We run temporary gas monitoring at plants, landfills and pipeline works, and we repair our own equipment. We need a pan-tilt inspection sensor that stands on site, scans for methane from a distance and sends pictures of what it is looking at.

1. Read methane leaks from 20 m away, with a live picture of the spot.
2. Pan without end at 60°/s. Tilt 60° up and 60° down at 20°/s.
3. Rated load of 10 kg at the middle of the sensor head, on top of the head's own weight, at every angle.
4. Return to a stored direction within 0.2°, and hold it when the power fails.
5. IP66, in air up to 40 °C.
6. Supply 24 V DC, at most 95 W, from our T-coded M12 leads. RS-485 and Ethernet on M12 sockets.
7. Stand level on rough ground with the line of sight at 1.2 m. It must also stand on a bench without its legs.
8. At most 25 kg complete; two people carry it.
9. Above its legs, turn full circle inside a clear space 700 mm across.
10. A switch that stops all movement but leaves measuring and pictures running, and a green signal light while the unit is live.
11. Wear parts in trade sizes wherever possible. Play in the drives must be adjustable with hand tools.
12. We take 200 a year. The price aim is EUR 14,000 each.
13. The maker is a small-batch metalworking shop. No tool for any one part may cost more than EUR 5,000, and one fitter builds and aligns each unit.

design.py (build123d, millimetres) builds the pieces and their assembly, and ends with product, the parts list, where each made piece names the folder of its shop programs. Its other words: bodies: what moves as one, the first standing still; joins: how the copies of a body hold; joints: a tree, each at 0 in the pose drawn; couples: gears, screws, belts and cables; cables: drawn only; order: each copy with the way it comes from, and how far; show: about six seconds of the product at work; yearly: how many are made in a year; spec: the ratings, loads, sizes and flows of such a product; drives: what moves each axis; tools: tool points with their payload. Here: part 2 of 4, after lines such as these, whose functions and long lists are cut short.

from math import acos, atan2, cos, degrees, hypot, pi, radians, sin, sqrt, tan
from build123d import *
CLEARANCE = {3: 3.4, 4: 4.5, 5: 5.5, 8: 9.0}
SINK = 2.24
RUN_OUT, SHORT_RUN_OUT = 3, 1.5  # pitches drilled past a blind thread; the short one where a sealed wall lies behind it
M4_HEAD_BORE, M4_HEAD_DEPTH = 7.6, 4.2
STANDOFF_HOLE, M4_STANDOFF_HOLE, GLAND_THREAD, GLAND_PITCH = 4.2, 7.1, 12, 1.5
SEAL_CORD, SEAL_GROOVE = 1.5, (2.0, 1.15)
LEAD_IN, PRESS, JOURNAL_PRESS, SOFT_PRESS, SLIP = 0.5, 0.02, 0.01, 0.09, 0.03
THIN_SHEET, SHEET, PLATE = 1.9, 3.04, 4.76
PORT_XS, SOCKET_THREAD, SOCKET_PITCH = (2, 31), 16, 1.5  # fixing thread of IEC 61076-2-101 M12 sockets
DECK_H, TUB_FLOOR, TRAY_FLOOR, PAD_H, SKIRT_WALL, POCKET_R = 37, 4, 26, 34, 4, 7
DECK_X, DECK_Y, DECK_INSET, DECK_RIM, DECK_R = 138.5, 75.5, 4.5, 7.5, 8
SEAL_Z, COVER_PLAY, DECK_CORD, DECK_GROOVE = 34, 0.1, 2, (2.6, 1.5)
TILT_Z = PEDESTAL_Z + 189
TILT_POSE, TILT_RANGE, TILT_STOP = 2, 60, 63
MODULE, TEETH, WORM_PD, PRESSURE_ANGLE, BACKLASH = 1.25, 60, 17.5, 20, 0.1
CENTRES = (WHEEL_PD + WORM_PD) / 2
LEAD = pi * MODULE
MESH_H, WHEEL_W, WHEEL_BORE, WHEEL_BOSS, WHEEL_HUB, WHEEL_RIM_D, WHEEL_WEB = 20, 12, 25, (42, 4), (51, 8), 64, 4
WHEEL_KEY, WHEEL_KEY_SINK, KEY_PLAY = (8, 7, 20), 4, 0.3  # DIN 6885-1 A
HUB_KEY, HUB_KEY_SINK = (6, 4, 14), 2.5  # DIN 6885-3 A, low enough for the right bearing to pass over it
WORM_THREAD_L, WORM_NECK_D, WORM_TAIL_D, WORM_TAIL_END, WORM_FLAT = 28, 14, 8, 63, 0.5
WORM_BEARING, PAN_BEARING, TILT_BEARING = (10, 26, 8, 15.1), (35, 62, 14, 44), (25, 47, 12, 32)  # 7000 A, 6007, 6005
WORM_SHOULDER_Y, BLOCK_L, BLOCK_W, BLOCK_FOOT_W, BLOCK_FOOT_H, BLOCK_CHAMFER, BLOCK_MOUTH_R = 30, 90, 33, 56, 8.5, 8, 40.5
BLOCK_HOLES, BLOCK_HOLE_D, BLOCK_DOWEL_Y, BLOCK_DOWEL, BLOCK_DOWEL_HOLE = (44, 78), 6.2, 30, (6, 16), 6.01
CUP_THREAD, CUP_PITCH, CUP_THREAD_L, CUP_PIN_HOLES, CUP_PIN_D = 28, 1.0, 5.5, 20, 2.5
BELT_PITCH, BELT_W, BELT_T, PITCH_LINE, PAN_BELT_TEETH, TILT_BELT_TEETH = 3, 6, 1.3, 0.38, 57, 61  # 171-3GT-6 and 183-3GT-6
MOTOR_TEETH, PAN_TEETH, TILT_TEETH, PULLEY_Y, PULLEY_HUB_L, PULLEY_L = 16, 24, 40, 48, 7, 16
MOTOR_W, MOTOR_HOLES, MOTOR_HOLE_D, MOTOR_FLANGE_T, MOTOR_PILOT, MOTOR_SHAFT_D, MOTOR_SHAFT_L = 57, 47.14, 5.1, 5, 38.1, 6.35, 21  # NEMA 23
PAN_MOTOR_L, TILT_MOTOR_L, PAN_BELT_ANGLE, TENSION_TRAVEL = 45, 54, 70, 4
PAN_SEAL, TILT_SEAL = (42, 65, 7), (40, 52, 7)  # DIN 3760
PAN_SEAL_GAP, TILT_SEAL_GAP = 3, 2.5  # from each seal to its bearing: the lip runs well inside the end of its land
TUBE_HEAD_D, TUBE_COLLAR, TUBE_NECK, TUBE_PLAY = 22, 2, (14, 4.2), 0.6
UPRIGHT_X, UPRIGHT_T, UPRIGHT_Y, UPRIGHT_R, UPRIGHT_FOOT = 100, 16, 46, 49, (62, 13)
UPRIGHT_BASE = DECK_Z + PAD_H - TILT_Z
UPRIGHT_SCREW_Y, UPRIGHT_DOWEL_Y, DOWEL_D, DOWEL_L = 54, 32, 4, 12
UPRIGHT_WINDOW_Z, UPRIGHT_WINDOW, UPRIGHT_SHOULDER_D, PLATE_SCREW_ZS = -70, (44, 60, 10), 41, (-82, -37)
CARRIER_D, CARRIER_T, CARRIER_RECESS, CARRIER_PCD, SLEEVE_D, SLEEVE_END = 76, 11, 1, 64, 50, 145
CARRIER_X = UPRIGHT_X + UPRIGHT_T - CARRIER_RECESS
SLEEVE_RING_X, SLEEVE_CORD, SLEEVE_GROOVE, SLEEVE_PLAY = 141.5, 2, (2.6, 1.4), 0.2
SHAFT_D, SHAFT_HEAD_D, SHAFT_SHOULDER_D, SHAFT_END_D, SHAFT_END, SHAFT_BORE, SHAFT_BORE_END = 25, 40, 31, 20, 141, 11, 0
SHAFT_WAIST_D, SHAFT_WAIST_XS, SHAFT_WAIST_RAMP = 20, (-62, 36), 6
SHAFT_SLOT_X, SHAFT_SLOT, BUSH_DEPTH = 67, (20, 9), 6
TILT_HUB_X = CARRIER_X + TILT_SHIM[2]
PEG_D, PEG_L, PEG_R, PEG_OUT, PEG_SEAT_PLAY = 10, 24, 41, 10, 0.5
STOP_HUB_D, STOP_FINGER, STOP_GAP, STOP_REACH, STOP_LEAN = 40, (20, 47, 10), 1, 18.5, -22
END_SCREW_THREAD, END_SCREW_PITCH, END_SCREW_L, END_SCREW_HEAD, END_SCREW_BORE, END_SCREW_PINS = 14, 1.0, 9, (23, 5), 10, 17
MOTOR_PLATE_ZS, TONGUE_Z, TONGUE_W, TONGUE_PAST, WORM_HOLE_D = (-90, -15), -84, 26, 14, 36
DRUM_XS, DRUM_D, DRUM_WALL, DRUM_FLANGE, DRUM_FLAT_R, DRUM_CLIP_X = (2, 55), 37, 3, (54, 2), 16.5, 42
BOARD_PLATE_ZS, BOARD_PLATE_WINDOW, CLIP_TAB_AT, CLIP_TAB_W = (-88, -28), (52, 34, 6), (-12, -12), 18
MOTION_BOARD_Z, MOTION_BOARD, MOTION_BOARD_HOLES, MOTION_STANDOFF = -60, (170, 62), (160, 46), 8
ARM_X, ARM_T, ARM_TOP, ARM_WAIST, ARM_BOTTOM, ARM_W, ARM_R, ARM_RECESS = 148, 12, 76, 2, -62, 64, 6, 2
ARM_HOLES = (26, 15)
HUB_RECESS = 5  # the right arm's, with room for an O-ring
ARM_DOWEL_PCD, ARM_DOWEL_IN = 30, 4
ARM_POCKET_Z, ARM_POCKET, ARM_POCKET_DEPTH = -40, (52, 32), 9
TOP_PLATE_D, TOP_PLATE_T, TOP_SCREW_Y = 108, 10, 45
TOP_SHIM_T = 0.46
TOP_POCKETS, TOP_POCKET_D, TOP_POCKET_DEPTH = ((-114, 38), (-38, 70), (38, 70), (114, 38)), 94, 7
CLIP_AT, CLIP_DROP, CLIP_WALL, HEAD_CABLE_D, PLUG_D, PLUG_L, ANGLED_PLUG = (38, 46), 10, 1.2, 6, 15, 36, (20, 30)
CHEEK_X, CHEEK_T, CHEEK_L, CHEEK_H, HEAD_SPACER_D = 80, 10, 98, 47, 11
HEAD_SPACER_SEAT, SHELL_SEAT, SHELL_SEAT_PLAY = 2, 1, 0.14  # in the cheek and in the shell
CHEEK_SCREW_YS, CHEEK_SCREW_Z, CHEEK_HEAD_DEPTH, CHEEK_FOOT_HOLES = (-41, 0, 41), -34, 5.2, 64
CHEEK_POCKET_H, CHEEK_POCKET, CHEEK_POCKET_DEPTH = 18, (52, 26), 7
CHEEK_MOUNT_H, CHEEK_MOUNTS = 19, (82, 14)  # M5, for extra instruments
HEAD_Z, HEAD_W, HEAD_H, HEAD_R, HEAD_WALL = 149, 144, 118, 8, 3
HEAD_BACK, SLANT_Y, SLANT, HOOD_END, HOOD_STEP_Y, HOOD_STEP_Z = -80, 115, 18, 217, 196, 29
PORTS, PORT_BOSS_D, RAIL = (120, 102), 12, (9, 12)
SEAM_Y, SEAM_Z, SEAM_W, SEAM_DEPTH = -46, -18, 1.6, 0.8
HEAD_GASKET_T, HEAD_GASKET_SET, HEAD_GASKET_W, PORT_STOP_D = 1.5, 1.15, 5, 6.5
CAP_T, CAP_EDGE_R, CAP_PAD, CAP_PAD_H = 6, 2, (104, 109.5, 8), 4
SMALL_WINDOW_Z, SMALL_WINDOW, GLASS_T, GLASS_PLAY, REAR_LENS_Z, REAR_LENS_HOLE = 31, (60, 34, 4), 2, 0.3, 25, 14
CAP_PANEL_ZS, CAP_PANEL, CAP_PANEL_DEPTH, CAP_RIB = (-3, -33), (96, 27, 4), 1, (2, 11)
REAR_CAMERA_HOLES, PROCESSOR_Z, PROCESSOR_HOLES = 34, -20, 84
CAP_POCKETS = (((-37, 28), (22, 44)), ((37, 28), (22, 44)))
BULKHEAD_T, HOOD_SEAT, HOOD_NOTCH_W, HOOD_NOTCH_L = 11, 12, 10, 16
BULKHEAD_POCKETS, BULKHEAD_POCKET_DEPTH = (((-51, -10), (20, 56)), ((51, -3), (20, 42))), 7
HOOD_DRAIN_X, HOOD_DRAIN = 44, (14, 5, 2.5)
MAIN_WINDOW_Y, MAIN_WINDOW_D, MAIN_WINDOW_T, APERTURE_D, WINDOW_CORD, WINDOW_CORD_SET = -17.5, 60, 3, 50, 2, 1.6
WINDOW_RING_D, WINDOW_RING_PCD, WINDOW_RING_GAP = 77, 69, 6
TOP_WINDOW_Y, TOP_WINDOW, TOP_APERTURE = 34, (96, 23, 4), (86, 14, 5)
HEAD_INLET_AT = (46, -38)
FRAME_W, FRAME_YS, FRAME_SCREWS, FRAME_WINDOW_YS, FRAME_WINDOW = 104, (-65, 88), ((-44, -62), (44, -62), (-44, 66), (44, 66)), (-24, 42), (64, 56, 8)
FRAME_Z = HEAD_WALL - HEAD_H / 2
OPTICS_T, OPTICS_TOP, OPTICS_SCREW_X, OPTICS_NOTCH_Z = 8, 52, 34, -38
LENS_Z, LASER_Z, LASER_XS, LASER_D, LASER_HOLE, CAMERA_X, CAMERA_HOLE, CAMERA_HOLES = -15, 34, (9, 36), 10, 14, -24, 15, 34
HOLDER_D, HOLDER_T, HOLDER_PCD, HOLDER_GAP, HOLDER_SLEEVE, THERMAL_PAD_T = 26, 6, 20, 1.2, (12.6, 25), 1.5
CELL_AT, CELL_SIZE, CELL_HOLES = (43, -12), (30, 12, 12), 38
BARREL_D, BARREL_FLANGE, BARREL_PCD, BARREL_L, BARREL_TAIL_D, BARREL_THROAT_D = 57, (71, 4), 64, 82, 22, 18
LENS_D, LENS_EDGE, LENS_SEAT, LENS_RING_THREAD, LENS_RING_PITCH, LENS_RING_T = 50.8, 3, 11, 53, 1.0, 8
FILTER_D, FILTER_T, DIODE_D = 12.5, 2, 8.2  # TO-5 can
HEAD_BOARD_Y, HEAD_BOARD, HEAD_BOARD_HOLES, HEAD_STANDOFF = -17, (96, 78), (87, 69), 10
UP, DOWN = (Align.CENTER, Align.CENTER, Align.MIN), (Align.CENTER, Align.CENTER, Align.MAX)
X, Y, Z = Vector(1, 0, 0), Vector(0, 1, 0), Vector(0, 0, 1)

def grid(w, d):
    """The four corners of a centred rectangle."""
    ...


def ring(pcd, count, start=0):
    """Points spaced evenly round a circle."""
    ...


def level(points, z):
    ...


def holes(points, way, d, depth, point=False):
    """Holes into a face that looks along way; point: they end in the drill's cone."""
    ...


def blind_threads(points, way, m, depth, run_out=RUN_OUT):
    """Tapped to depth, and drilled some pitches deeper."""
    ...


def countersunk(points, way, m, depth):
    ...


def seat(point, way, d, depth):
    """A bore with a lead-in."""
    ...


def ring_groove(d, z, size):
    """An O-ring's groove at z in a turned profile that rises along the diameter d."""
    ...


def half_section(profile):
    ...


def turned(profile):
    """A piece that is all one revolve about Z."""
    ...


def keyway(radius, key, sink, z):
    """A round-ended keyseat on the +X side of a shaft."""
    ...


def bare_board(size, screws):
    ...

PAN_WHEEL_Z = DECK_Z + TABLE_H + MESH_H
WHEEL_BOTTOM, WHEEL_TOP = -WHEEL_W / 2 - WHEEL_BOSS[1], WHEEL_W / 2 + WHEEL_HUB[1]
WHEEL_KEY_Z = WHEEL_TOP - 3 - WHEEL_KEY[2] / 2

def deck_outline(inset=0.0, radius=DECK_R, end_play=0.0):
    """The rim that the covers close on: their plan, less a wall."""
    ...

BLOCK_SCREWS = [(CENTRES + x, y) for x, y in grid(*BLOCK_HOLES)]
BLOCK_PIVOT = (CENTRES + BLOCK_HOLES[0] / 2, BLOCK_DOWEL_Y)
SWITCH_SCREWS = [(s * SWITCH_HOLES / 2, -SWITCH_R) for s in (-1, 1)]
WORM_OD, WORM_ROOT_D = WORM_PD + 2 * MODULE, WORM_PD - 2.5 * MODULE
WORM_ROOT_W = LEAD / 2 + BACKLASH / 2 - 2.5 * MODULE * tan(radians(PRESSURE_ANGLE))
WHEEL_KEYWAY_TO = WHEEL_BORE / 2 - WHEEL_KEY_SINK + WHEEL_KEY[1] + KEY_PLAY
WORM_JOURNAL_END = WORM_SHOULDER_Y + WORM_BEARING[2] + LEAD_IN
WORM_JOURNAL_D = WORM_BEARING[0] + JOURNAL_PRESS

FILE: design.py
WORM_BLANK = [(0, -WORM_JOURNAL_END), (WORM_JOURNAL_D, -WORM_JOURNAL_END, LEAD_IN), (WORM_JOURNAL_D, -WORM_SHOULDER_Y), (WORM_NECK_D, -WORM_SHOULDER_Y, 0.3), (WORM_NECK_D, -WORM_THREAD_L / 2 - 2),
              (WORM_OD, -WORM_THREAD_L / 2 + 1), (WORM_OD, WORM_THREAD_L / 2 - 1), (WORM_NECK_D, WORM_THREAD_L / 2 + 2), (WORM_NECK_D, WORM_SHOULDER_Y, 0.3), (WORM_JOURNAL_D, WORM_SHOULDER_Y),
              (WORM_JOURNAL_D, WORM_JOURNAL_END, LEAD_IN), (WORM_TAIL_D - 0.02, WORM_JOURNAL_END), (WORM_TAIL_D - 0.02, WORM_TAIL_END, LEAD_IN), (0, WORM_TAIL_END)]


def make_worm():
    """Single start, right-handed; at z = 0 the groove faces -X. Its hardened flanks are polished and not ground"""
    depth = (WORM_OD - WORM_ROOT_D) / 2 + 0.2
    top = WORM_ROOT_W / 2 + depth * tan(radians(PRESSURE_ANGLE))
    with BuildPart() as groove:
        with BuildSketch(Plane.XZ):
            Polygon((WORM_ROOT_D / 2, -WORM_ROOT_W / 2), (WORM_ROOT_D / 2 + depth, -top), (WORM_ROOT_D / 2 + depth, top), (WORM_ROOT_D / 2, WORM_ROOT_W / 2), align=None)
        sweep(path=Edge.make_helix(LEAD, LEAD, WORM_PD / 2), is_frenet=True)
    with BuildPart() as worm:
        revolve(half_section(WORM_BLANK), Axis.Z)
        for turn in range(-5, 6):
            with Locations((0, 0, (turn - 0.5) * LEAD)):
                add(groove.part, mode=Mode.SUBTRACT)
        with Locations((WORM_TAIL_D / 2 - WORM_FLAT, 0, PULLEY_Y - 1)):
            Box(WORM_TAIL_D, WORM_TAIL_D, WORM_TAIL_END, align=(Align.MIN, Align.CENTER, Align.MIN), mode=Mode.SUBTRACT)
    return worm.part


def make_worm_block():
    """Housing of the worm: one bore holds both bearings and the grease, and opens toward the wheel on -X.

    It swings on one dowel, which takes the thrust; its wide screw holes let the centres be set by 0.2 either way.
    """
    with BuildPart() as block:
        with BuildSketch(Plane.XZ) as outline:
            Rectangle(BLOCK_W, MESH_H + BLOCK_W / 2, align=(Align.CENTER, Align.MIN))
            chamfer(outline.vertices().group_by(Axis.Y)[-1], BLOCK_CHAMFER)
            Rectangle(BLOCK_FOOT_W, BLOCK_FOOT_H, align=(Align.CENTER, Align.MIN))
        extrude(amount=BLOCK_L / 2, both=True)
        holes([(0, BLOCK_L / 2, MESH_H)], Y, WORM_BEARING[1], BLOCK_L)
        for s in (-1, 1):
            mouth = (0, s * BLOCK_L / 2, MESH_H)
            holes([mouth], s * Y, CUP_THREAD - CUP_PITCH, CUP_L)
            holes([mouth], s * Y, CUP_THREAD, CUP_THREAD_L)
        with Locations((-CENTRES, 0, 0)):
            Cylinder(BLOCK_MOUTH_R, MESH_H + BLOCK_W, align=UP, mode=Mode.SUBTRACT)
            holes(level(BLOCK_SCREWS, BLOCK_FOOT_H), Z, BLOCK_HOLE_D, BLOCK_FOOT_H)
            holes([(*BLOCK_PIVOT, BLOCK_FOOT_H)], Z, BLOCK_DOWEL_HOLE, BLOCK_FOOT_H)
    return block.part


CUP_L = BLOCK_L / 2 - WORM_SHOULDER_Y - WORM_BEARING[2]
CUP_NOSE = CUP_L - CUP_THREAD_L + 1
CUP = [(WORM_BEARING[1] - 5, 0), (WORM_BEARING[1] - 0.4, 0, 0.3), (WORM_BEARING[1] - 0.4, CUP_NOSE), (CUP_THREAD, CUP_NOSE, 0.6), (CUP_THREAD, CUP_L, 0.6),
       (WORM_BEARING[0] + 2, CUP_L, 0.3), (WORM_BEARING[0] + 2, 2), (WORM_BEARING[1] - 5, 2)]


def make_preload_cup():
    """Bears on the outer ring only; turned by a pin spanner."""
    with BuildPart() as cup:
        revolve(half_section(CUP), Axis.Z)
        holes(level(ring(CUP_PIN_HOLES, 2), CUP_L), Z, CUP_PIN_D, 3, point=True)
    return cup.part


PAN_BELT, TILT_BELT = (PAN_TEETH, PAN_BELT_TEETH), (TILT_TEETH, TILT_BELT_TEETH)


def belt_centres(teeth, belt_teeth):
    """Centre distance at which a belt fits the motor's pulley and one of so many teeth."""
    free, step = (belt_teeth - (teeth + MOTOR_TEETH) / 2) * BELT_PITCH, (teeth - MOTOR_TEETH) * BELT_PITCH / pi
    return (free + sqrt(free ** 2 - 2 * step ** 2)) / 4


WORM_AXES = ((CENTRES, PAN_WHEEL_Z - TILT_Z), (MESH_H - UPRIGHT_X, -CENTRES))
BELT_ANGLES = (PAN_BELT_ANGLE, 0)
MOTOR_AXES = [(x + belt_centres(*belt) * cos(radians(a)), z + belt_centres(*belt) * sin(radians(a))) for (x, z), belt, a in zip(WORM_AXES, (PAN_BELT, TILT_BELT), BELT_ANGLES)]
MOTOR_SCREWS = grid(MOTOR_HOLES, MOTOR_HOLES)
PLATE_SCREWS = [(s * (UPRIGHT_X + UPRIGHT_T / 2), z) for s in (-1, 1) for z in PLATE_SCREW_ZS]
TONGUE_AXIS = UPRIGHT_Y + SHEET
FORK_W = TUBE_NECK[0] + 2 * TUBE_PLAY


def motor_plate_face():
    """The motor plate above its tongue, seen from the front, from the tilt axis; the slots tension the belts."""
    with BuildSketch() as face:
        with Locations((0, MOTOR_PLATE_ZS[0])):
            for w, top in ((2 * UPRIGHT_X - 1, MOTOR_PLATE_ZS[1]), (2 * (UPRIGHT_X + UPRIGHT_T), PLATE_SCREW_ZS[1] + 8)):
                Rectangle(w, top - MOTOR_PLATE_ZS[0], align=(Align.CENTER, Align.MIN))
        fillet(face.vertices(), 3)
        with Locations((0, TONGUE_Z + 2 * SHEET)):
            Rectangle(TONGUE_W, 30, align=(Align.CENTER, Align.MAX), mode=Mode.SUBTRACT)
            with Locations(*[(s * (TONGUE_W / 2 + 1.6), -14) for s in (-1, 1)]):
                SlotOverall(36, 3.2, rotation=90, mode=Mode.SUBTRACT)
        with Locations(*PLATE_SCREWS):
            Circle(CLEARANCE[4] / 2, mode=Mode.SUBTRACT)
        with Locations(WORM_AXES[1]):
            Circle(WORM_HOLE_D / 2, mode=Mode.SUBTRACT)
        for axis, angle in zip(MOTOR_AXES, BELT_ANGLES):
            with Locations(axis):
                SlotCenterToCenter(TENSION_TRAVEL, MOTOR_PILOT + 0.4, rotation=angle, mode=Mode.SUBTRACT)
                with Locations(*MOTOR_SCREWS):
                    SlotCenterToCenter(TENSION_TRAVEL, CLEARANCE[4], rotation=angle, mode=Mode.SUBTRACT)
    return face.sketch


def tongue_fork():
    """The gap that takes the lead tube's neck at the origin; it opens toward +Y, with a lead-in."""
    half = [(FORK_W / 2, -TONGUE_PAST), (FORK_W / 2, TONGUE_PAST - 3), (FORK_W / 2 + 1.5, TONGUE_PAST)]
    with BuildSketch() as gap:
        Polygon(*half, *[(-x, y) for x, y in half[::-1]], align=None)
        fillet(gap.vertices().group_by(Axis.Y)[0], 3)
    return gap.sketch


def make_motor_plate():
    """Ties the uprights and carries both motors; its forked tongue turns the lead tube."""
    with BuildPart() as plate:
        extrude(motor_plate_face(), SHEET)
        with BuildSketch(Plane.YZ):
            with Locations((TONGUE_Z + 2 * SHEET, 2 * SHEET)):
                Circle(2 * SHEET)
                Circle(SHEET, mode=Mode.SUBTRACT)
                Rectangle(2 * SHEET, 2 * SHEET, align=(Align.MAX, Align.MAX), mode=Mode.INTERSECT)
            with Locations((TONGUE_Z, 2 * SHEET)):
                Rectangle(SHEET, TONGUE_AXIS + TONGUE_PAST - 2 * SHEET, align=(Align.MIN, Align.MIN))
        extrude(amount=TONGUE_W / 2, both=True)
        extrude(Plane.XZ.offset(-TONGUE_Z) * Pos(0, TONGUE_AXIS) * tongue_fork(), -SHEET, mode=Mode.SUBTRACT)
    return plate.part


MOTION_BOARD_SCREWS = grid(*MOTION_BOARD_HOLES) + ring(MOTION_BOARD_HOLES[1], 2, 90)


def make_board_plate():
    """Its tab takes the clip that keeps the swing of the head's loom off the plug."""
    with BuildPart() as plate:
        with BuildSketch() as outline:
            with Locations((0, sum(BOARD_PLATE_ZS) / 2)):
                Rectangle(2 * (UPRIGHT_X + UPRIGHT_T), BOARD_PLATE_ZS[1] - BOARD_PLATE_ZS[0])
            with Locations((CLIP_TAB_AT[0], CLIP_TAB_AT[1] + CLIP_TAB_W / 2)):
                Rectangle(CLIP_TAB_W, 2 * CLIP_TAB_W, align=(Align.CENTER, Align.MAX))
            fillet(outline.vertices(), 4)
            with Locations(CLIP_TAB_AT):
                Circle(M4_STANDOFF_HOLE / 2, mode=Mode.SUBTRACT)
            with Locations(*PLATE_SCREWS):
                Circle(CLEARANCE[4] / 2, mode=Mode.SUBTRACT)
            with Locations((0, MOTION_BOARD_Z)):
                with Locations(*MOTION_BOARD_SCREWS):
                    Circle(STANDOFF_HOLE / 2, mode=Mode.SUBTRACT)
                with Locations(*ring(MOTION_BOARD_HOLES[0] / 2, 2)):
                    RectangleRounded(*BOARD_PLATE_WINDOW, mode=Mode.SUBTRACT)
        extrude(amount=THIN_SHEET)
    return plate.part


def make_motion_board():
    """Microcontroller, two stepper drivers, regulator and RS-485 transceiver."""
    return bare_board(MOTION_BOARD, MOTION_BOARD_SCREWS)


# ---------------------------------------------------------------- tilt axle

# The stop arm leans forward, so that the pegs miss the holes of the home switch and the worm block
STOP_PEGS = ring(2 * PEG_R, 1, 90 - STOP_LEAN - TILT_STOP - STOP_REACH) + ring(2 * PEG_R, 1, 90 - STOP_LEAN + TILT_STOP + STOP_REACH)


def make_upright():
    """Carries a tilt bearing; the left one also takes the worm block and the home switch, the right one the stop pegs."""
    with BuildPart() as upright:
        with BuildSketch() as outline:
            Circle(UPRIGHT_R)
            with Locations((0, UPRIGHT_BASE)):
                Rectangle(2 * UPRIGHT_Y, -UPRIGHT_BASE, align=(Align.CENTER, Align.MIN))
                Rectangle(2 * UPRIGHT_FOOT[0], UPRIGHT_FOOT[1], align=(Align.CENTER, Align.MIN))
            fillet(outline.vertices().filter_by(lambda v: abs(abs(v.X) - UPRIGHT_Y) < 0.01 and v.Y > UPRIGHT_BASE + UPRIGHT_FOOT[1] + 1), 10)
            with Locations((0, UPRIGHT_WINDOW_Z)):
                RectangleRounded(*UPRIGHT_WINDOW, mode=Mode.SUBTRACT)
            with Locations(*[(s * UPRIGHT_Y, UPRIGHT_BASE + UPRIGHT_FOOT[1] + 2) for s in (-1, 1)]):
                Circle(3, mode=Mode.SUBTRACT)  # relief beside each foot
        extrude(amount=UPRIGHT_T)
        holes([(0, 0, UPRIGHT_T)], Z, CARRIER_D, CARRIER_RECESS)
        seat((0, 0, UPRIGHT_T - CARRIER_RECESS), Z, TILT_BEARING[1] - PRESS, TILT_BEARING[2])
        holes([(0, 0, UPRIGHT_T)], Z, UPRIGHT_SHOULDER_D, UPRIGHT_T)
        holes(level(ring(CARRIER_PCD, 4, 45), UPRIGHT_T), Z, 4, UPRIGHT_T)
        holes([(y, -x, UPRIGHT_T) for x, y in BLOCK_SCREWS], Z, 5, UPRIGHT_T)
        holes([(-BLOCK_PIVOT[1], -BLOCK_PIVOT[0], UPRIGHT_T)], Z, BLOCK_DOWEL[0] - PRESS, UPRIGHT_T)
        blind_threads([(-y, x, 0) for x, y in SWITCH_SCREWS], -Z, 3, 7)
        holes(level(STOP_PEGS, 0), -Z, PEG_D - PRESS, UPRIGHT_T)
        for s in (-1, 1):
            holes([(s * UPRIGHT_SCREW_Y, UPRIGHT_BASE, UPRIGHT_T / 2)], -Y, CLEARANCE[5], UPRIGHT_FOOT[1])
            holes([(s * UPRIGHT_DOWEL_Y, UPRIGHT_BASE, UPRIGHT_T / 2)], -Y, DOWEL_D + SLIP, DOWEL_L / 2 + 2, point=True)
            blind_threads([(s * UPRIGHT_Y, z, UPRIGHT_T / 2) for z in PLATE_SCREW_ZS], s * X, 4, 10)
    return upright.part


SLEEVE_L, SLEEVE_RING_Z, TILT_SEAL_SEAT = SLEEVE_END - CARRIER_X, SLEEVE_RING_X - CARRIER_X, TILT_SEAL_GAP + TILT_SEAL[2]
CARRIER = [(TILT_SEAL[1], 0, LEAD_IN), (CARRIER_D - 0.06, 0, 0.3), (CARRIER_D - 0.06, CARRIER_T, LEAD_IN), (SLEEVE_D, CARRIER_T),
           *ring_groove(SLEEVE_D, SLEEVE_RING_Z, SLEEVE_GROOVE), (SLEEVE_D, SLEEVE_L, LEAD_IN),
           (SHAFT_HEAD_D + 1, SLEEVE_L, LEAD_IN), (SHAFT_HEAD_D + 1, TILT_SEAL_SEAT), (TILT_SEAL[1], TILT_SEAL_SEAT)]


def make_seal_carrier():
    """Holds a lip seal; the covers close on its sleeve."""
    with BuildPart() as carrier:
        revolve(half_section(CARRIER), Axis.Z)
        countersunk(level(ring(CARRIER_PCD, 4, 45), CARRIER_T), Z, 4, CARRIER_T)
    return carrier.part


AXLE_END = ARM_X + ARM_RECESS
TILT_WHEEL_X = MESH_H - UPRIGHT_X
HUB_KEY_X = TILT_HUB_X + LEAD_IN + HUB_KEY[2] / 2
STOP_ARM_X = UPRIGHT_X - STOP_GAP - WHEEL_KEY[2]
STOP_KEY_X = STOP_ARM_X + WHEEL_KEY[2] / 2
END_SCREW_CORE = END_SCREW_THREAD - END_SCREW_PITCH
SHAFT_WAIST = [(SHAFT_D - 0.02, SHAFT_WAIST_XS[0]), (SHAFT_WAIST_D, SHAFT_WAIST_XS[0] + SHAFT_WAIST_RAMP), (SHAFT_WAIST_D, SHAFT_WAIST_XS[1] - SHAFT_WAIST_RAMP), (SHAFT_D - 0.02, SHAFT_WAIST_XS[1])]
SHAFT = [(0, -AXLE_END), (SHAFT_HEAD_D, -AXLE_END, LEAD_IN), (SHAFT_HEAD_D, -CARRIER_X - 0.5, 0.8), (SHAFT_SHOULDER_D, -CARRIER_X - 0.5), (SHAFT_SHOULDER_D, -CARRIER_X),
         (SHAFT_D + JOURNAL_PRESS, -CARRIER_X), (SHAFT_D + JOURNAL_PRESS, -UPRIGHT_X - 2), (SHAFT_D - 0.02, -UPRIGHT_X - 2), *SHAFT_WAIST, (SHAFT_D - 0.02, TILT_HUB_X, LEAD_IN),
         (SHAFT_END_D - 0.02, TILT_HUB_X), (SHAFT_END_D - 0.02, SHAFT_END, LEAD_IN), (END_SCREW_THREAD, SHAFT_END), (END_SCREW_THREAD, SHAFT_END - END_SCREW_L),
         (END_SCREW_CORE, SHAFT_END - END_SCREW_L), (END_SCREW_CORE, SHAFT_END - END_SCREW_L - 2), (SHAFT_BORE, SHAFT_END - END_SCREW_L - 2.6),
         (SHAFT_BORE, SHAFT_BORE_END), (0, SHAFT_BORE_END - SHAFT_BORE / 2 * tan(radians(31)))]
HUB_SCREWS = grid(*ARM_HOLES)
HEAD_END_SCREWS = HUB_SCREWS + ring(ARM_HOLES[1], 2, 90)
ARM_DOWELS = ring(ARM_DOWEL_PCD, 2, 90)


def make_tilt_shaft():
    """Its head takes the left arm; the head's loom runs in its bore from the right end to the slot, which a grommet lines."""
    with BuildPart() as shaft:
        revolve(half_section(SHAFT), Axis.Z)
        for x in (TILT_WHEEL_X + WHEEL_KEY_Z, STOP_KEY_X):
            extrude(keyway(SHAFT_D / 2, WHEEL_KEY, WHEEL_KEY_SINK, x), WHEEL_KEY_SINK, mode=Mode.SUBTRACT)
        extrude(keyway(SHAFT_END_D / 2, HUB_KEY, HUB_KEY_SINK, HUB_KEY_X), HUB_KEY_SINK, mode=Mode.SUBTRACT)
        with BuildSketch(Plane.XZ):
            with Locations((0, SHAFT_SLOT_X)):
                SlotOverall(*SHAFT_SLOT, rotation=90)
        extrude(amount=-SHAFT_D, mode=Mode.SUBTRACT)
        holes([(0, -SHAFT_D / 2, DRUM_CLIP_X)], -Y, 4, SHAFT_D / 2)
        blind_threads([(v, u, -AXLE_END) for u, v in HEAD_END_SCREWS], -Z, 4, 12)
        holes([(v, u, -AXLE_END) for u, v in ARM_DOWELS], -Z, DOWEL_D - PRESS, DOWEL_L - ARM_DOWEL_IN + 0.6, point=True)
    return shaft.part


DRUM_BORE, DRUM_HOLLOW, DRUM_FLAT_X = SHAFT_D + 0.1, DRUM_D - 2 * DRUM_WALL, SHAFT_WAIST_XS[1]
DRUM = [(DRUM_HOLLOW, DRUM_XS[0], LEAD_IN), (DRUM_FLANGE[0], DRUM_XS[0], 0.3), (DRUM_FLANGE[0], DRUM_XS[0] + DRUM_FLANGE[1], 0.3), (DRUM_D, DRUM_XS[0] + DRUM_FLANGE[1]),
        (DRUM_D, DRUM_XS[1], LEAD_IN), (DRUM_BORE, DRUM_XS[1], LEAD_IN), (DRUM_BORE, SHAFT_WAIST_XS[1], LEAD_IN), (DRUM_HOLLOW, SHAFT_WAIST_XS[1])]


def make_loom_drum():
    """Carries the loom's spiral, which its flange keeps off the tilt motor; one screw holds it and the clip on its flat to the shaft."""
    with BuildPart() as drum:
        revolve(half_section(DRUM), Axis.Z)
        with Locations((0, -DRUM_FLAT_R, DRUM_FLAT_X)):
            Box(DRUM_D, DRUM_D, DRUM_D, align=(Align.CENTER, Align.MAX, Align.MIN), mode=Mode.SUBTRACT)
        holes([(0, -DRUM_FLAT_R, DRUM_CLIP_X)], -Y, CLEARANCE[4], DRUM_FLAT_R)
    return drum.part


STOP_FINGER_ANGLE = 180 - STOP_LEAN


def make_stop_arm():
    width, reach, thickness = STOP_FINGER
    seat_angle = STOP_REACH + degrees(PEG_SEAT_PLAY / PEG_R)
    with BuildPart() as part:
        Cylinder(STOP_HUB_D / 2, WHEEL_KEY[2], align=UP)
        with BuildSketch(Plane.XY.offset(WHEEL_KEY[2]).rotated((0, 0, STOP_FINGER_ANGLE))) as outline:
            Circle(STOP_HUB_D / 2)
            Rectangle(reach, width, align=(Align.MIN, Align.CENTER))
            fillet(outline.vertices().filter_by(lambda v: 0 < v.X < STOP_HUB_D / 2 and abs(v.Y) > 1), 6)
            with PolarLocations(PEG_R, 2, -seat_angle, 4 * seat_angle):
                Circle(PEG_D / 2 + PEG_SEAT_PLAY, mode=Mode.SUBTRACT)
        extrude(amount=-thickness)
        seat((0, 0, 0), -Z, SHAFT_D, WHEEL_KEY[2])
        Box(WHEEL_KEYWAY_TO, WHEEL_KEY[0], WHEEL_KEY[2], align=(Align.MIN, Align.CENTER, Align.MIN), mode=Mode.SUBTRACT)
        holes([(STOP_HUB_D / 2, 0, WHEEL_KEY[2] / 2)], X, 4, (STOP_HUB_D - SHAFT_D) / 2)
    return part.part


SPACER_L = TILT_WHEEL_X + WHEEL_BOTTOM + CARRIER_X - TILT_BEARING[2]
SPACER = [(SHAFT_D + 0.1, 0, 0.3), (SHAFT_SHOULDER_D, 0, 0.3), (SHAFT_SHOULDER_D, SPACER_L, 0.3), (SHAFT_D + 0.1, SPACER_L, 0.3)]


def make_wheel_spacer():
    return turned(SPACER)


TILT_HUB_L = ARM_X + HUB_RECESS - TILT_HUB_X
TILT_HUB_RING_Z = TILT_HUB_L - HUB_RECESS / 2
END_SCREW_SEAT = SHAFT_END + 2 - TILT_HUB_X
HUB_KEYWAY_TO = SHAFT_END_D / 2 - HUB_KEY_SINK + HUB_KEY[1] + KEY_PLAY
TILT_HUB = [(SHAFT_END_D, 0, LEAD_IN), (SHAFT_HEAD_D, 0, 0.8), *ring_groove(SHAFT_HEAD_D, TILT_HUB_RING_Z, SEAL_GROOVE),
            (SHAFT_HEAD_D, TILT_HUB_L, LEAD_IN), (END_SCREW_HEAD[0] + 0.4, TILT_HUB_L), (END_SCREW_HEAD[0] + 0.4, END_SCREW_SEAT), (SHAFT_END_D, END_SCREW_SEAT)]

def make_tilt_hub():
    """Keyed on the shaft's right end and clamped on its shoulder; takes the right arm, which an O-ring seals against the loom's bore.

    The shim between it and the right bearing is chosen with the uprights screwed down, so that the shaft has no more than 0.05 of end play and no preload.
    """
    with BuildPart() as hub:
        revolve(half_section(TILT_HUB), Axis.Z)
        Box(HUB_KEYWAY_TO, HUB_KEY[0], TILT_HUB_L, align=(Align.MIN, Align.CENTER, Align.MIN), mode=Mode.SUBTRACT)
        blind_threads([(v, u, TILT_HUB_L) for u, v in HUB_SCREWS], Z, 4, 12)
        holes([(v, u, TILT_HUB_L) for u, v in ARM_DOWELS], Z, DOWEL_D - PRESS, DOWEL_L - ARM_DOWEL_IN + 0.6, point=True)
    return hub.part


END_SCREW = [(END_SCREW_BORE, -END_SCREW_L, 0.4), (END_SCREW_THREAD, -END_SCREW_L, 0.7), (END_SCREW_THREAD, -2), (END_SCREW_THREAD - 1.4, -2), (END_SCREW_THREAD - 1.4, 0),
             (END_SCREW_HEAD[0], 0, 0.3), (END_SCREW_HEAD[0], END_SCREW_HEAD[1], LEAD_IN), (END_SCREW_BORE, END_SCREW_HEAD[1], LEAD_IN)]


def make_end_screw():
    """Hollow for the loom and its plug, and lined; draws the hub against the shaft's shoulder."""
    with BuildPart() as screw:
        revolve(half_section(END_SCREW), Axis.Z)
        holes(level(ring(END_SCREW_PINS, 2), END_SCREW_HEAD[1]), Z, CUP_PIN_D, 3, point=True)
    return screw.part


# ---------------------------------------------------------------- bracket

ARM_TOP_SCREWS = [(s * TOP_SCREW_Y, ARM_TOP - TOP_PLATE_T / 2) for s in (-1, 1)]


def arm(hub_screws, recess, tapped=()):
    """Tapered arm with a rebate for the top plate and a recess for the axle's end, where two dowels clock it."""
    edge = [(ARM_W / 2, ARM_BOTTOM), (ARM_W / 2, ARM_WAIST), (TOP_PLATE_D / 2, ARM_TOP - TOP_PLATE_T), (TOP_PLATE_D / 2, ARM_TOP)]
    with BuildPart() as part:
        with BuildSketch() as outline:
            Polygon(*edge, *[(-x, y) for x, y in edge[::-1]], align=None)
            fillet(outline.vertices().group_by(Axis.Y)[0], ARM_R)
            fillet(outline.vertices().filter_by(lambda v: abs(v.Y - ARM_WAIST) < 0.01), 20)
        extrude(amount=ARM_T)
        with Locations((0, ARM_TOP - TOP_PLATE_T, 0)):
            Box(2 * TOP_PLATE_D, TOP_PLATE_T, ARM_RECESS, align=(Align.CENTER, Align.MIN, Align.MIN), mode=Mode.SUBTRACT)
        with BuildSketch():
            with Locations((0, ARM_POCKET_Z)):
                RectangleRounded(*ARM_POCKET, POCKET_R)
        extrude(amount=ARM_POCKET_DEPTH, mode=Mode.SUBTRACT)
        seat((0, 0, 0), -Z, SHAFT_HEAD_D + 0.05, recess)
        holes(level(ARM_DOWELS, recess), -Z, DOWEL_D + SLIP, ARM_DOWEL_IN + 0.6, point=True)
        holes(level(hub_screws + ARM_TOP_SCREWS, ARM_T), Z, CLEARANCE[4], ARM_T)
        holes(level(ARM_TOP_SCREWS, ARM_T), Z, M4_HEAD_BORE, M4_HEAD_DEPTH)
        for point, m in tapped:
            holes(level([point], ARM_T), Z, m, ARM_T)
    return part.part


def make_left_arm():
    return arm(HEAD_END_SCREWS, ARM_RECESS)


def make_right_arm():
    """With the head cable's socket on the axis, and a clip above it"""
    return arm(HUB_SCREWS, HUB_RECESS, (((0, 0), SOCKET_THREAD), (CLIP_AT, 4)))


CHEEK_FOOT_SCREWS = grid(2 * CHEEK_X + CHEEK_T, CHEEK_FOOT_HOLES)
TOP_PLATE_END = AXLE_END - TOP_SHIM_T


def make_top_plate():
    """Drops between the arms with a shim's play at each end."""
    with BuildPart() as plate:
        Box(2 * TOP_PLATE_END, TOP_PLATE_D, TOP_PLATE_T, align=UP)
        chamfer(plate.edges().filter_by(Axis.Y).group_by(Axis.Z)[0], LEAD_IN)
        with BuildSketch():
            for x, w in TOP_POCKETS:
                with Locations((x, 0)):
                    RectangleRounded(w, TOP_POCKET_D, POCKET_R)
        extrude(amount=TOP_POCKET_DEPTH, mode=Mode.SUBTRACT)
        countersunk(level(CHEEK_FOOT_SCREWS, 0), -Z, 5, TOP_PLATE_T)
        for s in (-1, 1):
            blind_threads([(s * TOP_PLATE_END, y, TOP_PLATE_T / 2) for y, _ in ARM_TOP_SCREWS], s * X, 4, 12)
    return plate.part


def make_top_shim():
    """Fills the gap that is measured between top plate and arm, so that the screws draw nothing out of place; cut from 0.3, 0.38, 0.46 and 0.61 sheet"""
    with BuildPart() as shim:
        with BuildSketch():
            Rectangle(TOP_PLATE_D, TOP_PLATE_T)
            with Locations(*[(y, -TOP_PLATE_T / 2) for y, _ in ARM_TOP_SCREWS]):
                SlotCenterToCenter(TOP_PLATE_T, CLEARANCE[4], rotation=90, mode=Mode.SUBTRACT)
        extrude(amount=TOP_SHIM_T)
    return shim.part


CHEEK_HOLE_H = HEAD_Z + CHEEK_SCREW_Z - ARM_TOP
HEAD_SPACER_L = CHEEK_X - HEAD_W / 2 + HEAD_SPACER_SEAT + SHELL_SEAT
HEAD_SPACER = [(CLEARANCE[4], 0), (HEAD_SPACER_D + 0.04, 0, 0.3), (HEAD_SPACER_D + 0.04, HEAD_SPACER_L, 0.3), (CLEARANCE[4], HEAD_SPACER_L)]


def make_cheek():
    """Stands on the top plate and holds the head on three spacers, which enter seats in the shell; four threads take a bracket for extra instruments."""
    with BuildPart() as cheek:
        Box(CHEEK_L, CHEEK_H, CHEEK_T, align=(Align.CENTER, Align.MIN, Align.MIN))
        with BuildSketch():
            with Locations((0, CHEEK_POCKET_H)):
                RectangleRounded(*CHEEK_POCKET, POCKET_R)
        extrude(amount=CHEEK_POCKET_DEPTH, mode=Mode.SUBTRACT)
        screws = [(y, CHEEK_HOLE_H) for y in CHEEK_SCREW_YS]
        holes(level(screws, CHEEK_T), Z, CLEARANCE[4], CHEEK_T)
        holes(level(screws, CHEEK_T), Z, M4_HEAD_BORE, CHEEK_HEAD_DEPTH)
        holes(level(screws, 0), -Z, HEAD_SPACER_D, HEAD_SPACER_SEAT)
        blind_threads([(s * CHEEK_FOOT_HOLES / 2, 0, CHEEK_T / 2) for s in (-1, 1)], -Y, 5, 12)
        holes([(y, CHEEK_MOUNT_H + z, CHEEK_T) for y, z in grid(*CHEEK_MOUNTS)], Z, 5, CHEEK_T)
    return cheek.part


def make_head_spacer():
    return turned(HEAD_SPACER)


# ---------------------------------------------------------------- head

SLANT_WAY = Vector(0, cos(radians(SLANT)), sin(radians(SLANT)))
HOOD_Y = SLANT_Y + (HEAD_GASKET_SET + BULKHEAD_T) / SLANT_WAY.Y


def slant_at(y, z):
    """Y at height z of a slanted face that crosses the centre line at y."""
    return y - z * tan(radians(SLANT))


def head_profile():
    """The extrusion of shell and hood: a tube with one void, a solid boss in each corner and a rail on each side."""
    with BuildSketch() as room:
        RectangleRounded(HEAD_W - 2 * HEAD_WALL, HEAD_H - 2 * HEAD_WALL, HEAD_R - HEAD_WALL)
        for x, z in grid(*PORTS):
            with Locations((x * (1 + 20 / PORTS[0]), z * (1 + 20 / PORTS[1]))):
                RectangleRounded(20 + PORT_BOSS_D, 20 + PORT_BOSS_D, PORT_BOSS_D / 2, mode=Mode.SUBTRACT)
        with Locations(*[(s * (HEAD_W / 2 - HEAD_WALL), CHEEK_SCREW_Z) for s in (-1, 1)]):
            RectangleRounded(2 * RAIL[0], RAIL[1], 2, mode=Mode.SUBTRACT)
        fillet(room.vertices().filter_by(lambda v: abs(v.X) > HEAD_W / 2 - HEAD_WALL - 0.01 or abs(v.Y) > HEAD_H / 2 - HEAD_WALL - 0.01), 1.5)
    with BuildSketch() as profile:
        RectangleRounded(HEAD_W, HEAD_H, HEAD_R)
        add(room.sketch, mode=Mode.SUBTRACT)
    return profile.sketch


def make_head_shell():
    with BuildPart() as shell:
        extrude(Plane.XZ.offset(-HEAD_BACK) * head_profile(), HOOD_END - HEAD_BACK, dir=Y)
        split(bisect_by=Plane((0, SLANT_Y, 0), z_dir=SLANT_WAY), keep=Keep.BOTTOM)
        with BuildSketch(Plane.XZ.offset(-SEAM_Y)):  # the seam over the top
            Rectangle(2 * HEAD_W, 2 * HEAD_H)
            RectangleRounded(HEAD_W - 2 * SEAM_DEPTH, HEAD_H - 2 * SEAM_DEPTH, HEAD_R - SEAM_DEPTH, mode=Mode.SUBTRACT)
            with Locations((0, SEAM_Z)):
                Rectangle(4 * HEAD_W, 2 * HEAD_H, align=(Align.CENTER, Align.MAX), mode=Mode.SUBTRACT)
        extrude(amount=SEAM_W / 2, both=True, mode=Mode.SUBTRACT)
        with Locations(*[(s * HEAD_W / 2, 0, SEAM_Z) for s in (-1, 1)]):  # the seams along the sides
            Box(2 * SEAM_DEPTH, 2 * HOOD_END, SEAM_W, mode=Mode.SUBTRACT)
        blind_threads([(x, HEAD_BACK, z) for x, z in grid(*PORTS)], -Y, 4, 13)
        mouths = [(x, slant_at(SLANT_Y, z) + 1, z) for x, z in grid(*PORTS)]
        holes(mouths, Y, CLEARANCE[4], 2)
        blind_threads(mouths, Y, 4, 15)
        for s in (-1, 1):
            holes([(s * HEAD_W / 2, y, CHEEK_SCREW_Z) for y in CHEEK_SCREW_YS], s * X, HEAD_SPACER_D + SHELL_SEAT_PLAY, SHELL_SEAT)
            blind_threads([(s * (HEAD_W / 2 - SHELL_SEAT), y, CHEEK_SCREW_Z) for y in CHEEK_SCREW_YS], s * X, 4, 7.4, SHORT_RUN_OUT)
        holes([(x, y, -HEAD_H / 2) for x, y in FRAME_SCREWS], -Z, CLEARANCE[4], HEAD_WALL)
    return shell.part


def hood_seat(z):
    return slant_at(HOOD_Y, z) + HOOD_SEAT


HOOD_ROOT = slant_at(HOOD_Y, HEAD_WALL - HEAD_H / 2)


def make_hood():
    with BuildPart() as hood:
        extrude(Plane.XZ.offset(-HOOD_END) * head_profile(), HOOD_END, dir=-Y)
        split(bisect_by=Plane((0, HOOD_Y, 0), z_dir=SLANT_WAY), keep=Keep.TOP)
        with Locations((0, HOOD_STEP_Y, HOOD_STEP_Z)):
            Box(2 * HEAD_W, HEAD_H, HEAD_H, align=(Align.CENTER, Align.MIN, Align.MIN), mode=Mode.SUBTRACT)
        for x, z in grid(*PORTS):
            holes([(x, HOOD_END, z)], Y, CLEARANCE[4], HOOD_END)
            holes([(x, HOOD_END, z)], Y, M4_HEAD_BORE, HOOD_END - hood_seat(z))
        with BuildSketch(Plane.XY.offset(-HEAD_H / 2)):  # the cable drops through this notch
            with Locations((-HEAD_INLET_AT[0], HOOD_END)):
                SlotOverall(2 * HOOD_NOTCH_L, HOOD_NOTCH_W, rotation=90)
            with Locations(*[(s * HOOD_DRAIN_X, HOOD_ROOT) for s in (-1, 1)]):  # rain runs out at the bulkhead's foot when the head looks up
                RectangleRounded(HOOD_DRAIN[0], 2 * HOOD_DRAIN[1], HOOD_DRAIN[2])
        extrude(amount=HEAD_WALL, mode=Mode.SUBTRACT)
    return hood.part


def head_gasket(stretch):
    with BuildPart() as gasket:
        with BuildSketch():
            w, h = HEAD_W - 0.6, HEAD_H * stretch - 0.6
            RectangleRounded(w, h, HEAD_R)
            Rectangle(w - 2 * HEAD_GASKET_W, (PORTS[1] - PORT_BOSS_D) * stretch, mode=Mode.SUBTRACT)
            Rectangle(PORTS[0] - PORT_BOSS_D, h - 2 * HEAD_WALL, mode=Mode.SUBTRACT)
            with Locations(*port_stops(stretch)):
                Circle(PORT_STOP_D / 2 + 0.1, mode=Mode.SUBTRACT)
        extrude(amount=HEAD_GASKET_T)
    return gasket.part


def port_stops(stretch):
    return grid(PORTS[0], PORTS[1] * stretch)


def make_cap_gasket():
    return head_gasket(1)


def make_bulkhead_gasket():
    return head_gasket(1 / SLANT_WAY.Y)


def glass_seat(size):
    return size[0] + 2 * GLASS_PLAY, size[1] + 2 * GLASS_PLAY, size[2] + GLASS_PLAY


REAR_CAMERA_SCREWS = [(x, REAR_LENS_Z) for x, _ in ring(REAR_CAMERA_HOLES, 2)]
PROCESSOR_SCREWS = [(x, PROCESSOR_Z) for x, _ in ring(PROCESSOR_HOLES, 2)]


def make_end_cap():
    """With the small window and two sunk panels; its pad leads it into the shell and cools the processor, and four stops bear on the shell's end."""
    with BuildPart() as cap:
        with BuildSketch():
            RectangleRounded(HEAD_W, HEAD_H, HEAD_R)
        extrude(amount=CAP_T)
        fillet(cap.edges().group_by(Axis.Z)[-1], CAP_EDGE_R)
        with BuildSketch():
            RectangleRounded(*CAP_PAD)
            for at, size in CAP_POCKETS:
                with Locations(at):
                    RectangleRounded(*size, POCKET_R, mode=Mode.SUBTRACT)
        extrude(amount=-CAP_PAD_H)
        with Locations(*port_stops(1)):
            Cylinder(PORT_STOP_D / 2, HEAD_GASKET_SET, align=DOWN)
        with BuildSketch(Plane.XY.offset(CAP_T)):
            with Locations((0, SMALL_WINDOW_Z)):
                RectangleRounded(*glass_seat(SMALL_WINDOW))
        extrude(amount=-GLASS_T - 0.2, mode=Mode.SUBTRACT)
        with BuildSketch(Plane.XY.offset(CAP_T)):
            with Locations(*[(0, z) for z in CAP_PANEL_ZS]):
                RectangleRounded(*CAP_PANEL)
                SlotOverall(CAP_RIB[1], CAP_RIB[0], rotation=90, mode=Mode.SUBTRACT)
        extrude(amount=-CAP_PANEL_DEPTH, mode=Mode.SUBTRACT)
        holes([(0, REAR_LENS_Z, CAP_T)], Z, REAR_LENS_HOLE, CAP_T + CAP_PAD_H)
        holes(level(grid(*PORTS), CAP_T), Z, CLEARANCE[4], CAP_T + HEAD_GASKET_SET)
        holes(level(grid(*PORTS), CAP_T), Z, M4_HEAD_BORE, M4_HEAD_DEPTH - 0.2)
        blind_threads(level(REAR_CAMERA_SCREWS + PROCESSOR_SCREWS, -CAP_PAD_H), -Z, 3, 4.5)
    return cap.part


ALONG_HEAD = Vector(0, -SLANT_WAY.Z, SLANT_WAY.Y)
WINDOW_SEAT_DEPTH = MAIN_WINDOW_T + 2 * WINDOW_CORD_SET
WINDOW_RING_SCREWS = ring(WINDOW_RING_PCD, 4, 45)
BULKHEAD_STOPS = [(x, y + HEAD_GASKET_SET / 2 * tan(radians(SLANT))) for x, y in port_stops(1 / SLANT_WAY.Y)]


def make_bulkhead():
    """Slanted, so that its windows throw no light back on the detector; its edge runs along the head, and four stops bear on the shell's end."""
    along = Plane((0, 0, 0), x_dir=X, z_dir=ALONG_HEAD)
    with BuildPart() as bulkhead:
        with BuildSketch(along):
            RectangleRounded(HEAD_W, HEAD_H, HEAD_R)
        extrude(amount=HEAD_H / 2, both=True)
        Box(2 * HEAD_W, 2 * HEAD_H, BULKHEAD_T, align=UP, mode=Mode.INTERSECT)
        with Locations(*BULKHEAD_STOPS):
            Cylinder(PORT_STOP_D / 2, HEAD_GASKET_SET, align=DOWN)
        with BuildSketch(along):
            with Locations(*grid(*PORTS)):
                Circle(CLEARANCE[4] / 2)
        extrude(amount=HEAD_H / 2, both=True, mode=Mode.SUBTRACT)
        with BuildSketch():
            for at, size in BULKHEAD_POCKETS:
                with Locations(at):
                    RectangleRounded(*size, POCKET_R)
        extrude(amount=BULKHEAD_POCKET_DEPTH, mode=Mode.SUBTRACT)
        seat((0, MAIN_WINDOW_Y, BULKHEAD_T), Z, MAIN_WINDOW_D + GLASS_PLAY, WINDOW_SEAT_DEPTH)
        holes([(0, MAIN_WINDOW_Y, BULKHEAD_T)], Z, APERTURE_D, BULKHEAD_T)
        blind_threads([(x, MAIN_WINDOW_Y + y, BULKHEAD_T) for x, y in WINDOW_RING_SCREWS], Z, 3, 6)
        for size, depth in ((glass_seat(TOP_WINDOW), GLASS_T + 0.2), (TOP_APERTURE, BULKHEAD_T)):
            with BuildSketch(Plane.XY.offset(BULKHEAD_T)):
                with Locations((0, TOP_WINDOW_Y)):
                    RectangleRounded(*size)
            extrude(amount=-depth, mode=Mode.SUBTRACT)
        holes(level([HEAD_INLET_AT], BULKHEAD_T), Z, SOCKET_THREAD, BULKHEAD_T)
    return bulkhead.part


def make_window_ring():
    """Squeezes the main window between two O-rings; open at its lowest point, so that no rain stands on the glass"""
    with BuildPart() as part:
        with BuildSketch():
            Circle(WINDOW_RING_D / 2)
            Circle(APERTURE_D / 2 + 1, mode=Mode.SUBTRACT)
            Rectangle(WINDOW_RING_GAP, WINDOW_RING_D, align=(Align.CENTER, Align.MAX), mode=Mode.SUBTRACT)
        extrude(amount=SHEET)
        holes(level(WINDOW_RING_SCREWS, SHEET), Z, CLEARANCE[3], SHEET)
    return part.part


OPTICS_SCREWS = [(s * OPTICS_SCREW_X, FRAME_YS[1] - OPTICS_T / 2) for s in (-1, 1)]
HEAD_BOARD_SCREWS = [(x, HEAD_BOARD_Y + y) for x, y in grid(*HEAD_BOARD_HOLES)]


def make_head_frame():
    """Carries the optics and their board, and slides into the shell"""
    with BuildPart() as frame:
        with BuildSketch():
            with Locations((0, sum(FRAME_YS) / 2)):
                RectangleRounded(FRAME_W, FRAME_YS[1] - FRAME_YS[0] + 6, 3)
            with Locations(*[(0, y) for y in FRAME_WINDOW_YS]):
                RectangleRounded(*FRAME_WINDOW, mode=Mode.SUBTRACT)
        extrude(amount=PLATE)
        holes(level(FRAME_SCREWS, PLATE), Z, 4, PLATE)
        holes(level(HEAD_BOARD_SCREWS, PLATE), Z, STANDOFF_HOLE, PLATE)
        countersunk(level(OPTICS_SCREWS, 0), -Z, 4, PLATE)
    return frame.part


OPTICS_BOTTOM = FRAME_Z + PLATE
BARREL_SCREWS = ring(BARREL_PCD, 4, 45)
CAMERA_SCREWS = [(CAMERA_X + x, LASER_Z) for x, _ in ring(CAMERA_HOLES, 2)]
CELL_SCREWS = [(CELL_AT[0], CELL_AT[1] + z) for _, z in ring(CELL_HOLES, 2, 90)]
PULL_SCREWS, PUSH_SCREWS = ring(HOLDER_PCD, 3), ring(HOLDER_PCD, 3, 60)


def make_optics_plate():
    """Holds receiver, camera, reference cell and the holders of laser and pointer; seen from behind"""
    with BuildPart() as plate:
        with BuildSketch():
            with Locations((0, (OPTICS_BOTTOM + OPTICS_TOP) / 2)):
                RectangleRounded(FRAME_W, OPTICS_TOP - OPTICS_BOTTOM, 3)
            with Locations((-FRAME_W / 2, OPTICS_NOTCH_Z)):
                SlotOverall(24, 14, mode=Mode.SUBTRACT)
        extrude(amount=OPTICS_T)
        seat((0, LENS_Z, 0), -Z, BARREL_D, OPTICS_T)
        holes([(x, LENS_Z + z, 0) for x, z in BARREL_SCREWS] + level(CAMERA_SCREWS + CELL_SCREWS, 0), -Z, 3, OPTICS_T)
        holes([(x, LASER_Z, 0) for x in LASER_XS], -Z, LASER_HOLE, OPTICS_T)
        holes([(x + u, LASER_Z + v, 0) for x in LASER_XS for u, v in PULL_SCREWS], -Z, 3, OPTICS_T)
        holes([(CAMERA_X, LASER_Z, 0)], -Z, CAMERA_HOLE, OPTICS_T)
        blind_threads([(x, OPTICS_BOTTOM, OPTICS_T / 2) for x, _ in OPTICS_SCREWS], -Y, 4, 10)
    return plate.part


HOLDER = [(LASER_D + SLIP, -HOLDER_SLEEVE[1], 0.3), (HOLDER_SLEEVE[0], -HOLDER_SLEEVE[1], 0.3), (HOLDER_SLEEVE[0], 0), (HOLDER_D, 0, 0.3), (HOLDER_D, HOLDER_T, 0.3),
          (LASER_D + SLIP, HOLDER_T, LEAD_IN)]


def make_laser_holder():
    """Tips on three set screws until its beam lies on the receiver's axis, and three cap screws pull it down on them. Its sleeve, filled with thermal paste, takes the module's heat"""
    with BuildPart() as holder:
        revolve(half_section(HOLDER), Axis.Z)
        holes(level(PULL_SCREWS, HOLDER_T), Z, CLEARANCE[3], HOLDER_T)
        holes(level(PUSH_SCREWS, HOLDER_T), Z, 3, HOLDER_T)
        holes([(0, -HOLDER_D / 2, HOLDER_T / 2)], -Y, 3, HOLDER_D / 2)
    return holder.part


def make_thermal_pad():
    """Soft gap filler of 3 W/m K between the laser's holder and the optics plate: 4 K/W from the module to the plate, however the holder is aimed"""
    with BuildPart() as pad:
        with BuildSketch():
            Circle(HOLDER_D / 2)
            Circle(HOLDER_SLEEVE[0] / 2 + 0.2, mode=Mode.SUBTRACT)
            with PolarLocations(HOLDER_D / 2, len(PULL_SCREWS + PUSH_SCREWS)):
                SlotCenterToCenter(HOLDER_D - HOLDER_PCD, CLEARANCE[3], mode=Mode.SUBTRACT)
        extrude(amount=THERMAL_PAD_T)
    return pad.part


BARREL_FRONT, BARREL_BACK = BARREL_FLANGE[1], BARREL_FLANGE[1] - BARREL_L
LENS_SEAT_Z = BARREL_FRONT - LENS_SEAT
FILTER_Z = BARREL_BACK + 9
THROAT_Z = FILTER_Z + FILTER_T + 1
BARREL = [(DIODE_D + 0.1, BARREL_BACK, 0.3), (BARREL_TAIL_D, BARREL_BACK, LEAD_IN), (BARREL_TAIL_D, FILTER_Z), (BARREL_D - 5, -24), (BARREL_D - 5, -OPTICS_T - 4), (BARREL_D - 0.04, -OPTICS_T - 4, LEAD_IN),
          (BARREL_D - 0.04, 0), (BARREL_FLANGE[0], 0, 0.3), (BARREL_FLANGE[0], BARREL_FRONT, 0.3), (LENS_RING_THREAD, BARREL_FRONT), (LENS_RING_THREAD, BARREL_FRONT - 6),
          (LENS_RING_THREAD - LENS_RING_PITCH, BARREL_FRONT - 6), (LENS_RING_THREAD - LENS_RING_PITCH, LENS_SEAT_Z + LENS_EDGE), (LENS_D + 0.2, LENS_SEAT_Z + LENS_EDGE), (LENS_D + 0.2, LENS_SEAT_Z),
          (LENS_D - 4, LENS_SEAT_Z), (LENS_D - 4, -24), (BARREL_THROAT_D, THROAT_Z), (FILTER_D + 0.2, THROAT_Z), (FILTER_D + 0.2, FILTER_Z), (DIODE_D + 0.1, FILTER_Z)]


def make_lens_barrel():
    with BuildPart() as barrel:
        revolve(half_section(BARREL), Axis.Z)
        holes(level(BARREL_SCREWS, BARREL_FRONT), Z, CLEARANCE[3], BARREL_FRONT)
    return barrel.part


LENS_RING = [(LENS_D - 4, 0, 1), (LENS_D, 0), (LENS_D, 3), (LENS_RING_THREAD, 3, 0.6), (LENS_RING_THREAD, LENS_RING_T, 0.6), (LENS_D - 4, LENS_RING_T)]
LENS_RING_SLOT = (1.6, 1)


def make_lens_ring():
    with BuildPart() as part:
        revolve(half_section(LENS_RING), Axis.Z)
        with Locations((0, 0, LENS_RING_T)):
            Box(2 * LENS_D, LENS_RING_SLOT[0], LENS_RING_SLOT[1], align=DOWN, mode=Mode.SUBTRACT)
    return part.part


def make_head_board():
    """Receiver chain, reference amplifier, laser sweep, microcontroller and RS-485 transceiver"""
    return bare_board(HEAD_BOARD, grid(*HEAD_BOARD_HOLES))


# ---------------------------------------------------------------- standard parts

def socket_screw(profile, top, key, depth):
    with BuildPart() as screw:
        revolve(half_section(profile), Axis.Z)
        with BuildSketch(Plane.XY.offset(top)):
            RegularPolygon(key / 2, 6, major_radius=False)
        extrude(amount=-depth, mode=Mode.SUBTRACT)
    return screw.part


def make_cap_screw(m, length):
    """ISO 4762"""
    head, key = {3: (5.5, 2.5), 4: (7, 3), 5: (8.5, 4)}[m]
    return socket_screw([(0, -length), (m, -length, 0.12 * m), (m, 0), (head, 0), (head, m, 0.1 * m), (0, m)], m, key, 0.55 * m)


def make_flat_screw(m, length):
    """ISO 10642"""
    cone = (SINK - 1) * m / 2
    return socket_screw([(0, -length), (m, -length, 0.1 * m), (m, -cone), (SINK * m, 0), (0, 0)], 0, {4: 2.5, 5: 3, 8: 5}[m], 0.44 * m)


def make_button_screw(m, length):
    """ISO 7380"""
    head, h = 1.9 * m, 0.55 * m
    dome = [(head, 0.15 * h), (0.91 * head, 0.4 * h), (0.7 * head, 0.75 * h), (0.45 * head, h), (0, h)]
    return socket_screw([(0, -length), (m, -length, 0.12 * m), (m, 0), (head, 0), *dome], h, {3: 2, 4: 2.5}[m], 0.6 * h)


def make_set_screw(m, length):
    """ISO 4026"""
    return socket_screw([(0, -length), (m, -length, 0.12 * m), (m, 0), (0, 0)], 0, m / 2, 0.39 * length)


def make_nyloc_nut():
    """ISO 10511 M4"""
    with BuildPart() as nut:
        with BuildSketch():
            RegularPolygon(3.5, 6, major_radius=False)
        extrude(amount=3.2)
        Cylinder(3.3, 5, align=UP)
        holes([(0, 0, 5)], Z, 4, 5)
    return nut.part


def make_sleeve(bore, d, length):
    """Washers, standoffs and other plain rings."""
    return turned([(bore, 0), (d, 0), (d, length), (bore, length)])


def make_dowel(d, length):
    """ISO 2338"""
    return turned([(0, 0), (d, 0, d / 10), (d, length, d / 10), (0, length)])


def make_pull_dowel():
    """ISO 8735"""
    d, length = BLOCK_DOWEL
    return turned([(0, 0), (d, 0, 0.8), (d, length, 0.3), (3.3, length), (3.3, length - 10), (0, length - 10)])


def make_key(key):
    with BuildPart() as part:
        with BuildSketch(Plane.YZ):
            SlotOverall(key[2], key[0], rotation=90)
        extrude(amount=key[1])
    return part.part


def make_inner_ring(bearing):
    bore, _, w, land = bearing
    return turned([(bore, 0, 0.3), (land, 0), (land, w), (bore, w, 0.3)])


def make_outer_ring(bearing):
    """With its balls and their cage or shields."""
    bore, d, w, land = bearing
    rim = d - (land - bore)
    return turned([(land + 0.1, 0.3), (rim, 0.3), (rim, 0), (d, 0, 0.3), (d, w, 0.3), (rim, w), (rim, w - 0.3), (land + 0.1, w - 0.3)])


def make_lip_seal(seal):
    """Closed side on z = 0; the lip is drawn as it presses on the shaft."""
    shaft, d, w = seal
    return turned([(shaft + 1, 0), (d, 0, 0.4), (d, w), (d - 3, w), (d - 3, 1.5), (shaft + 3, 1.5), (shaft + 3, w - 1), (shaft + 1, w - 1), (shaft - 0.4, w - 2.5), (shaft + 1, w - 4)])


def make_o_ring(bore, cord):
    with BuildPart() as part:
        Torus((bore + cord) / 2, cord / 2)
    return part.part


def laid_o_ring(outline, cord):
    """An O-ring that lies along the edge of a sketch."""
    path = outline.face().outer_wire()
    with BuildPart() as seal:
        with BuildSketch(Plane(path @ 0, z_dir=path % 0)):
            Circle(cord / 2)
        sweep(path=path)
    return seal.part


def make_deck_seal():
    """Stretched by 4 %, which keeps it in its groove."""
    inset = DECK_GROOVE[1] - DECK_CORD / 2
    return laid_o_ring(deck_outline(inset, DECK_R - inset), DECK_CORD)
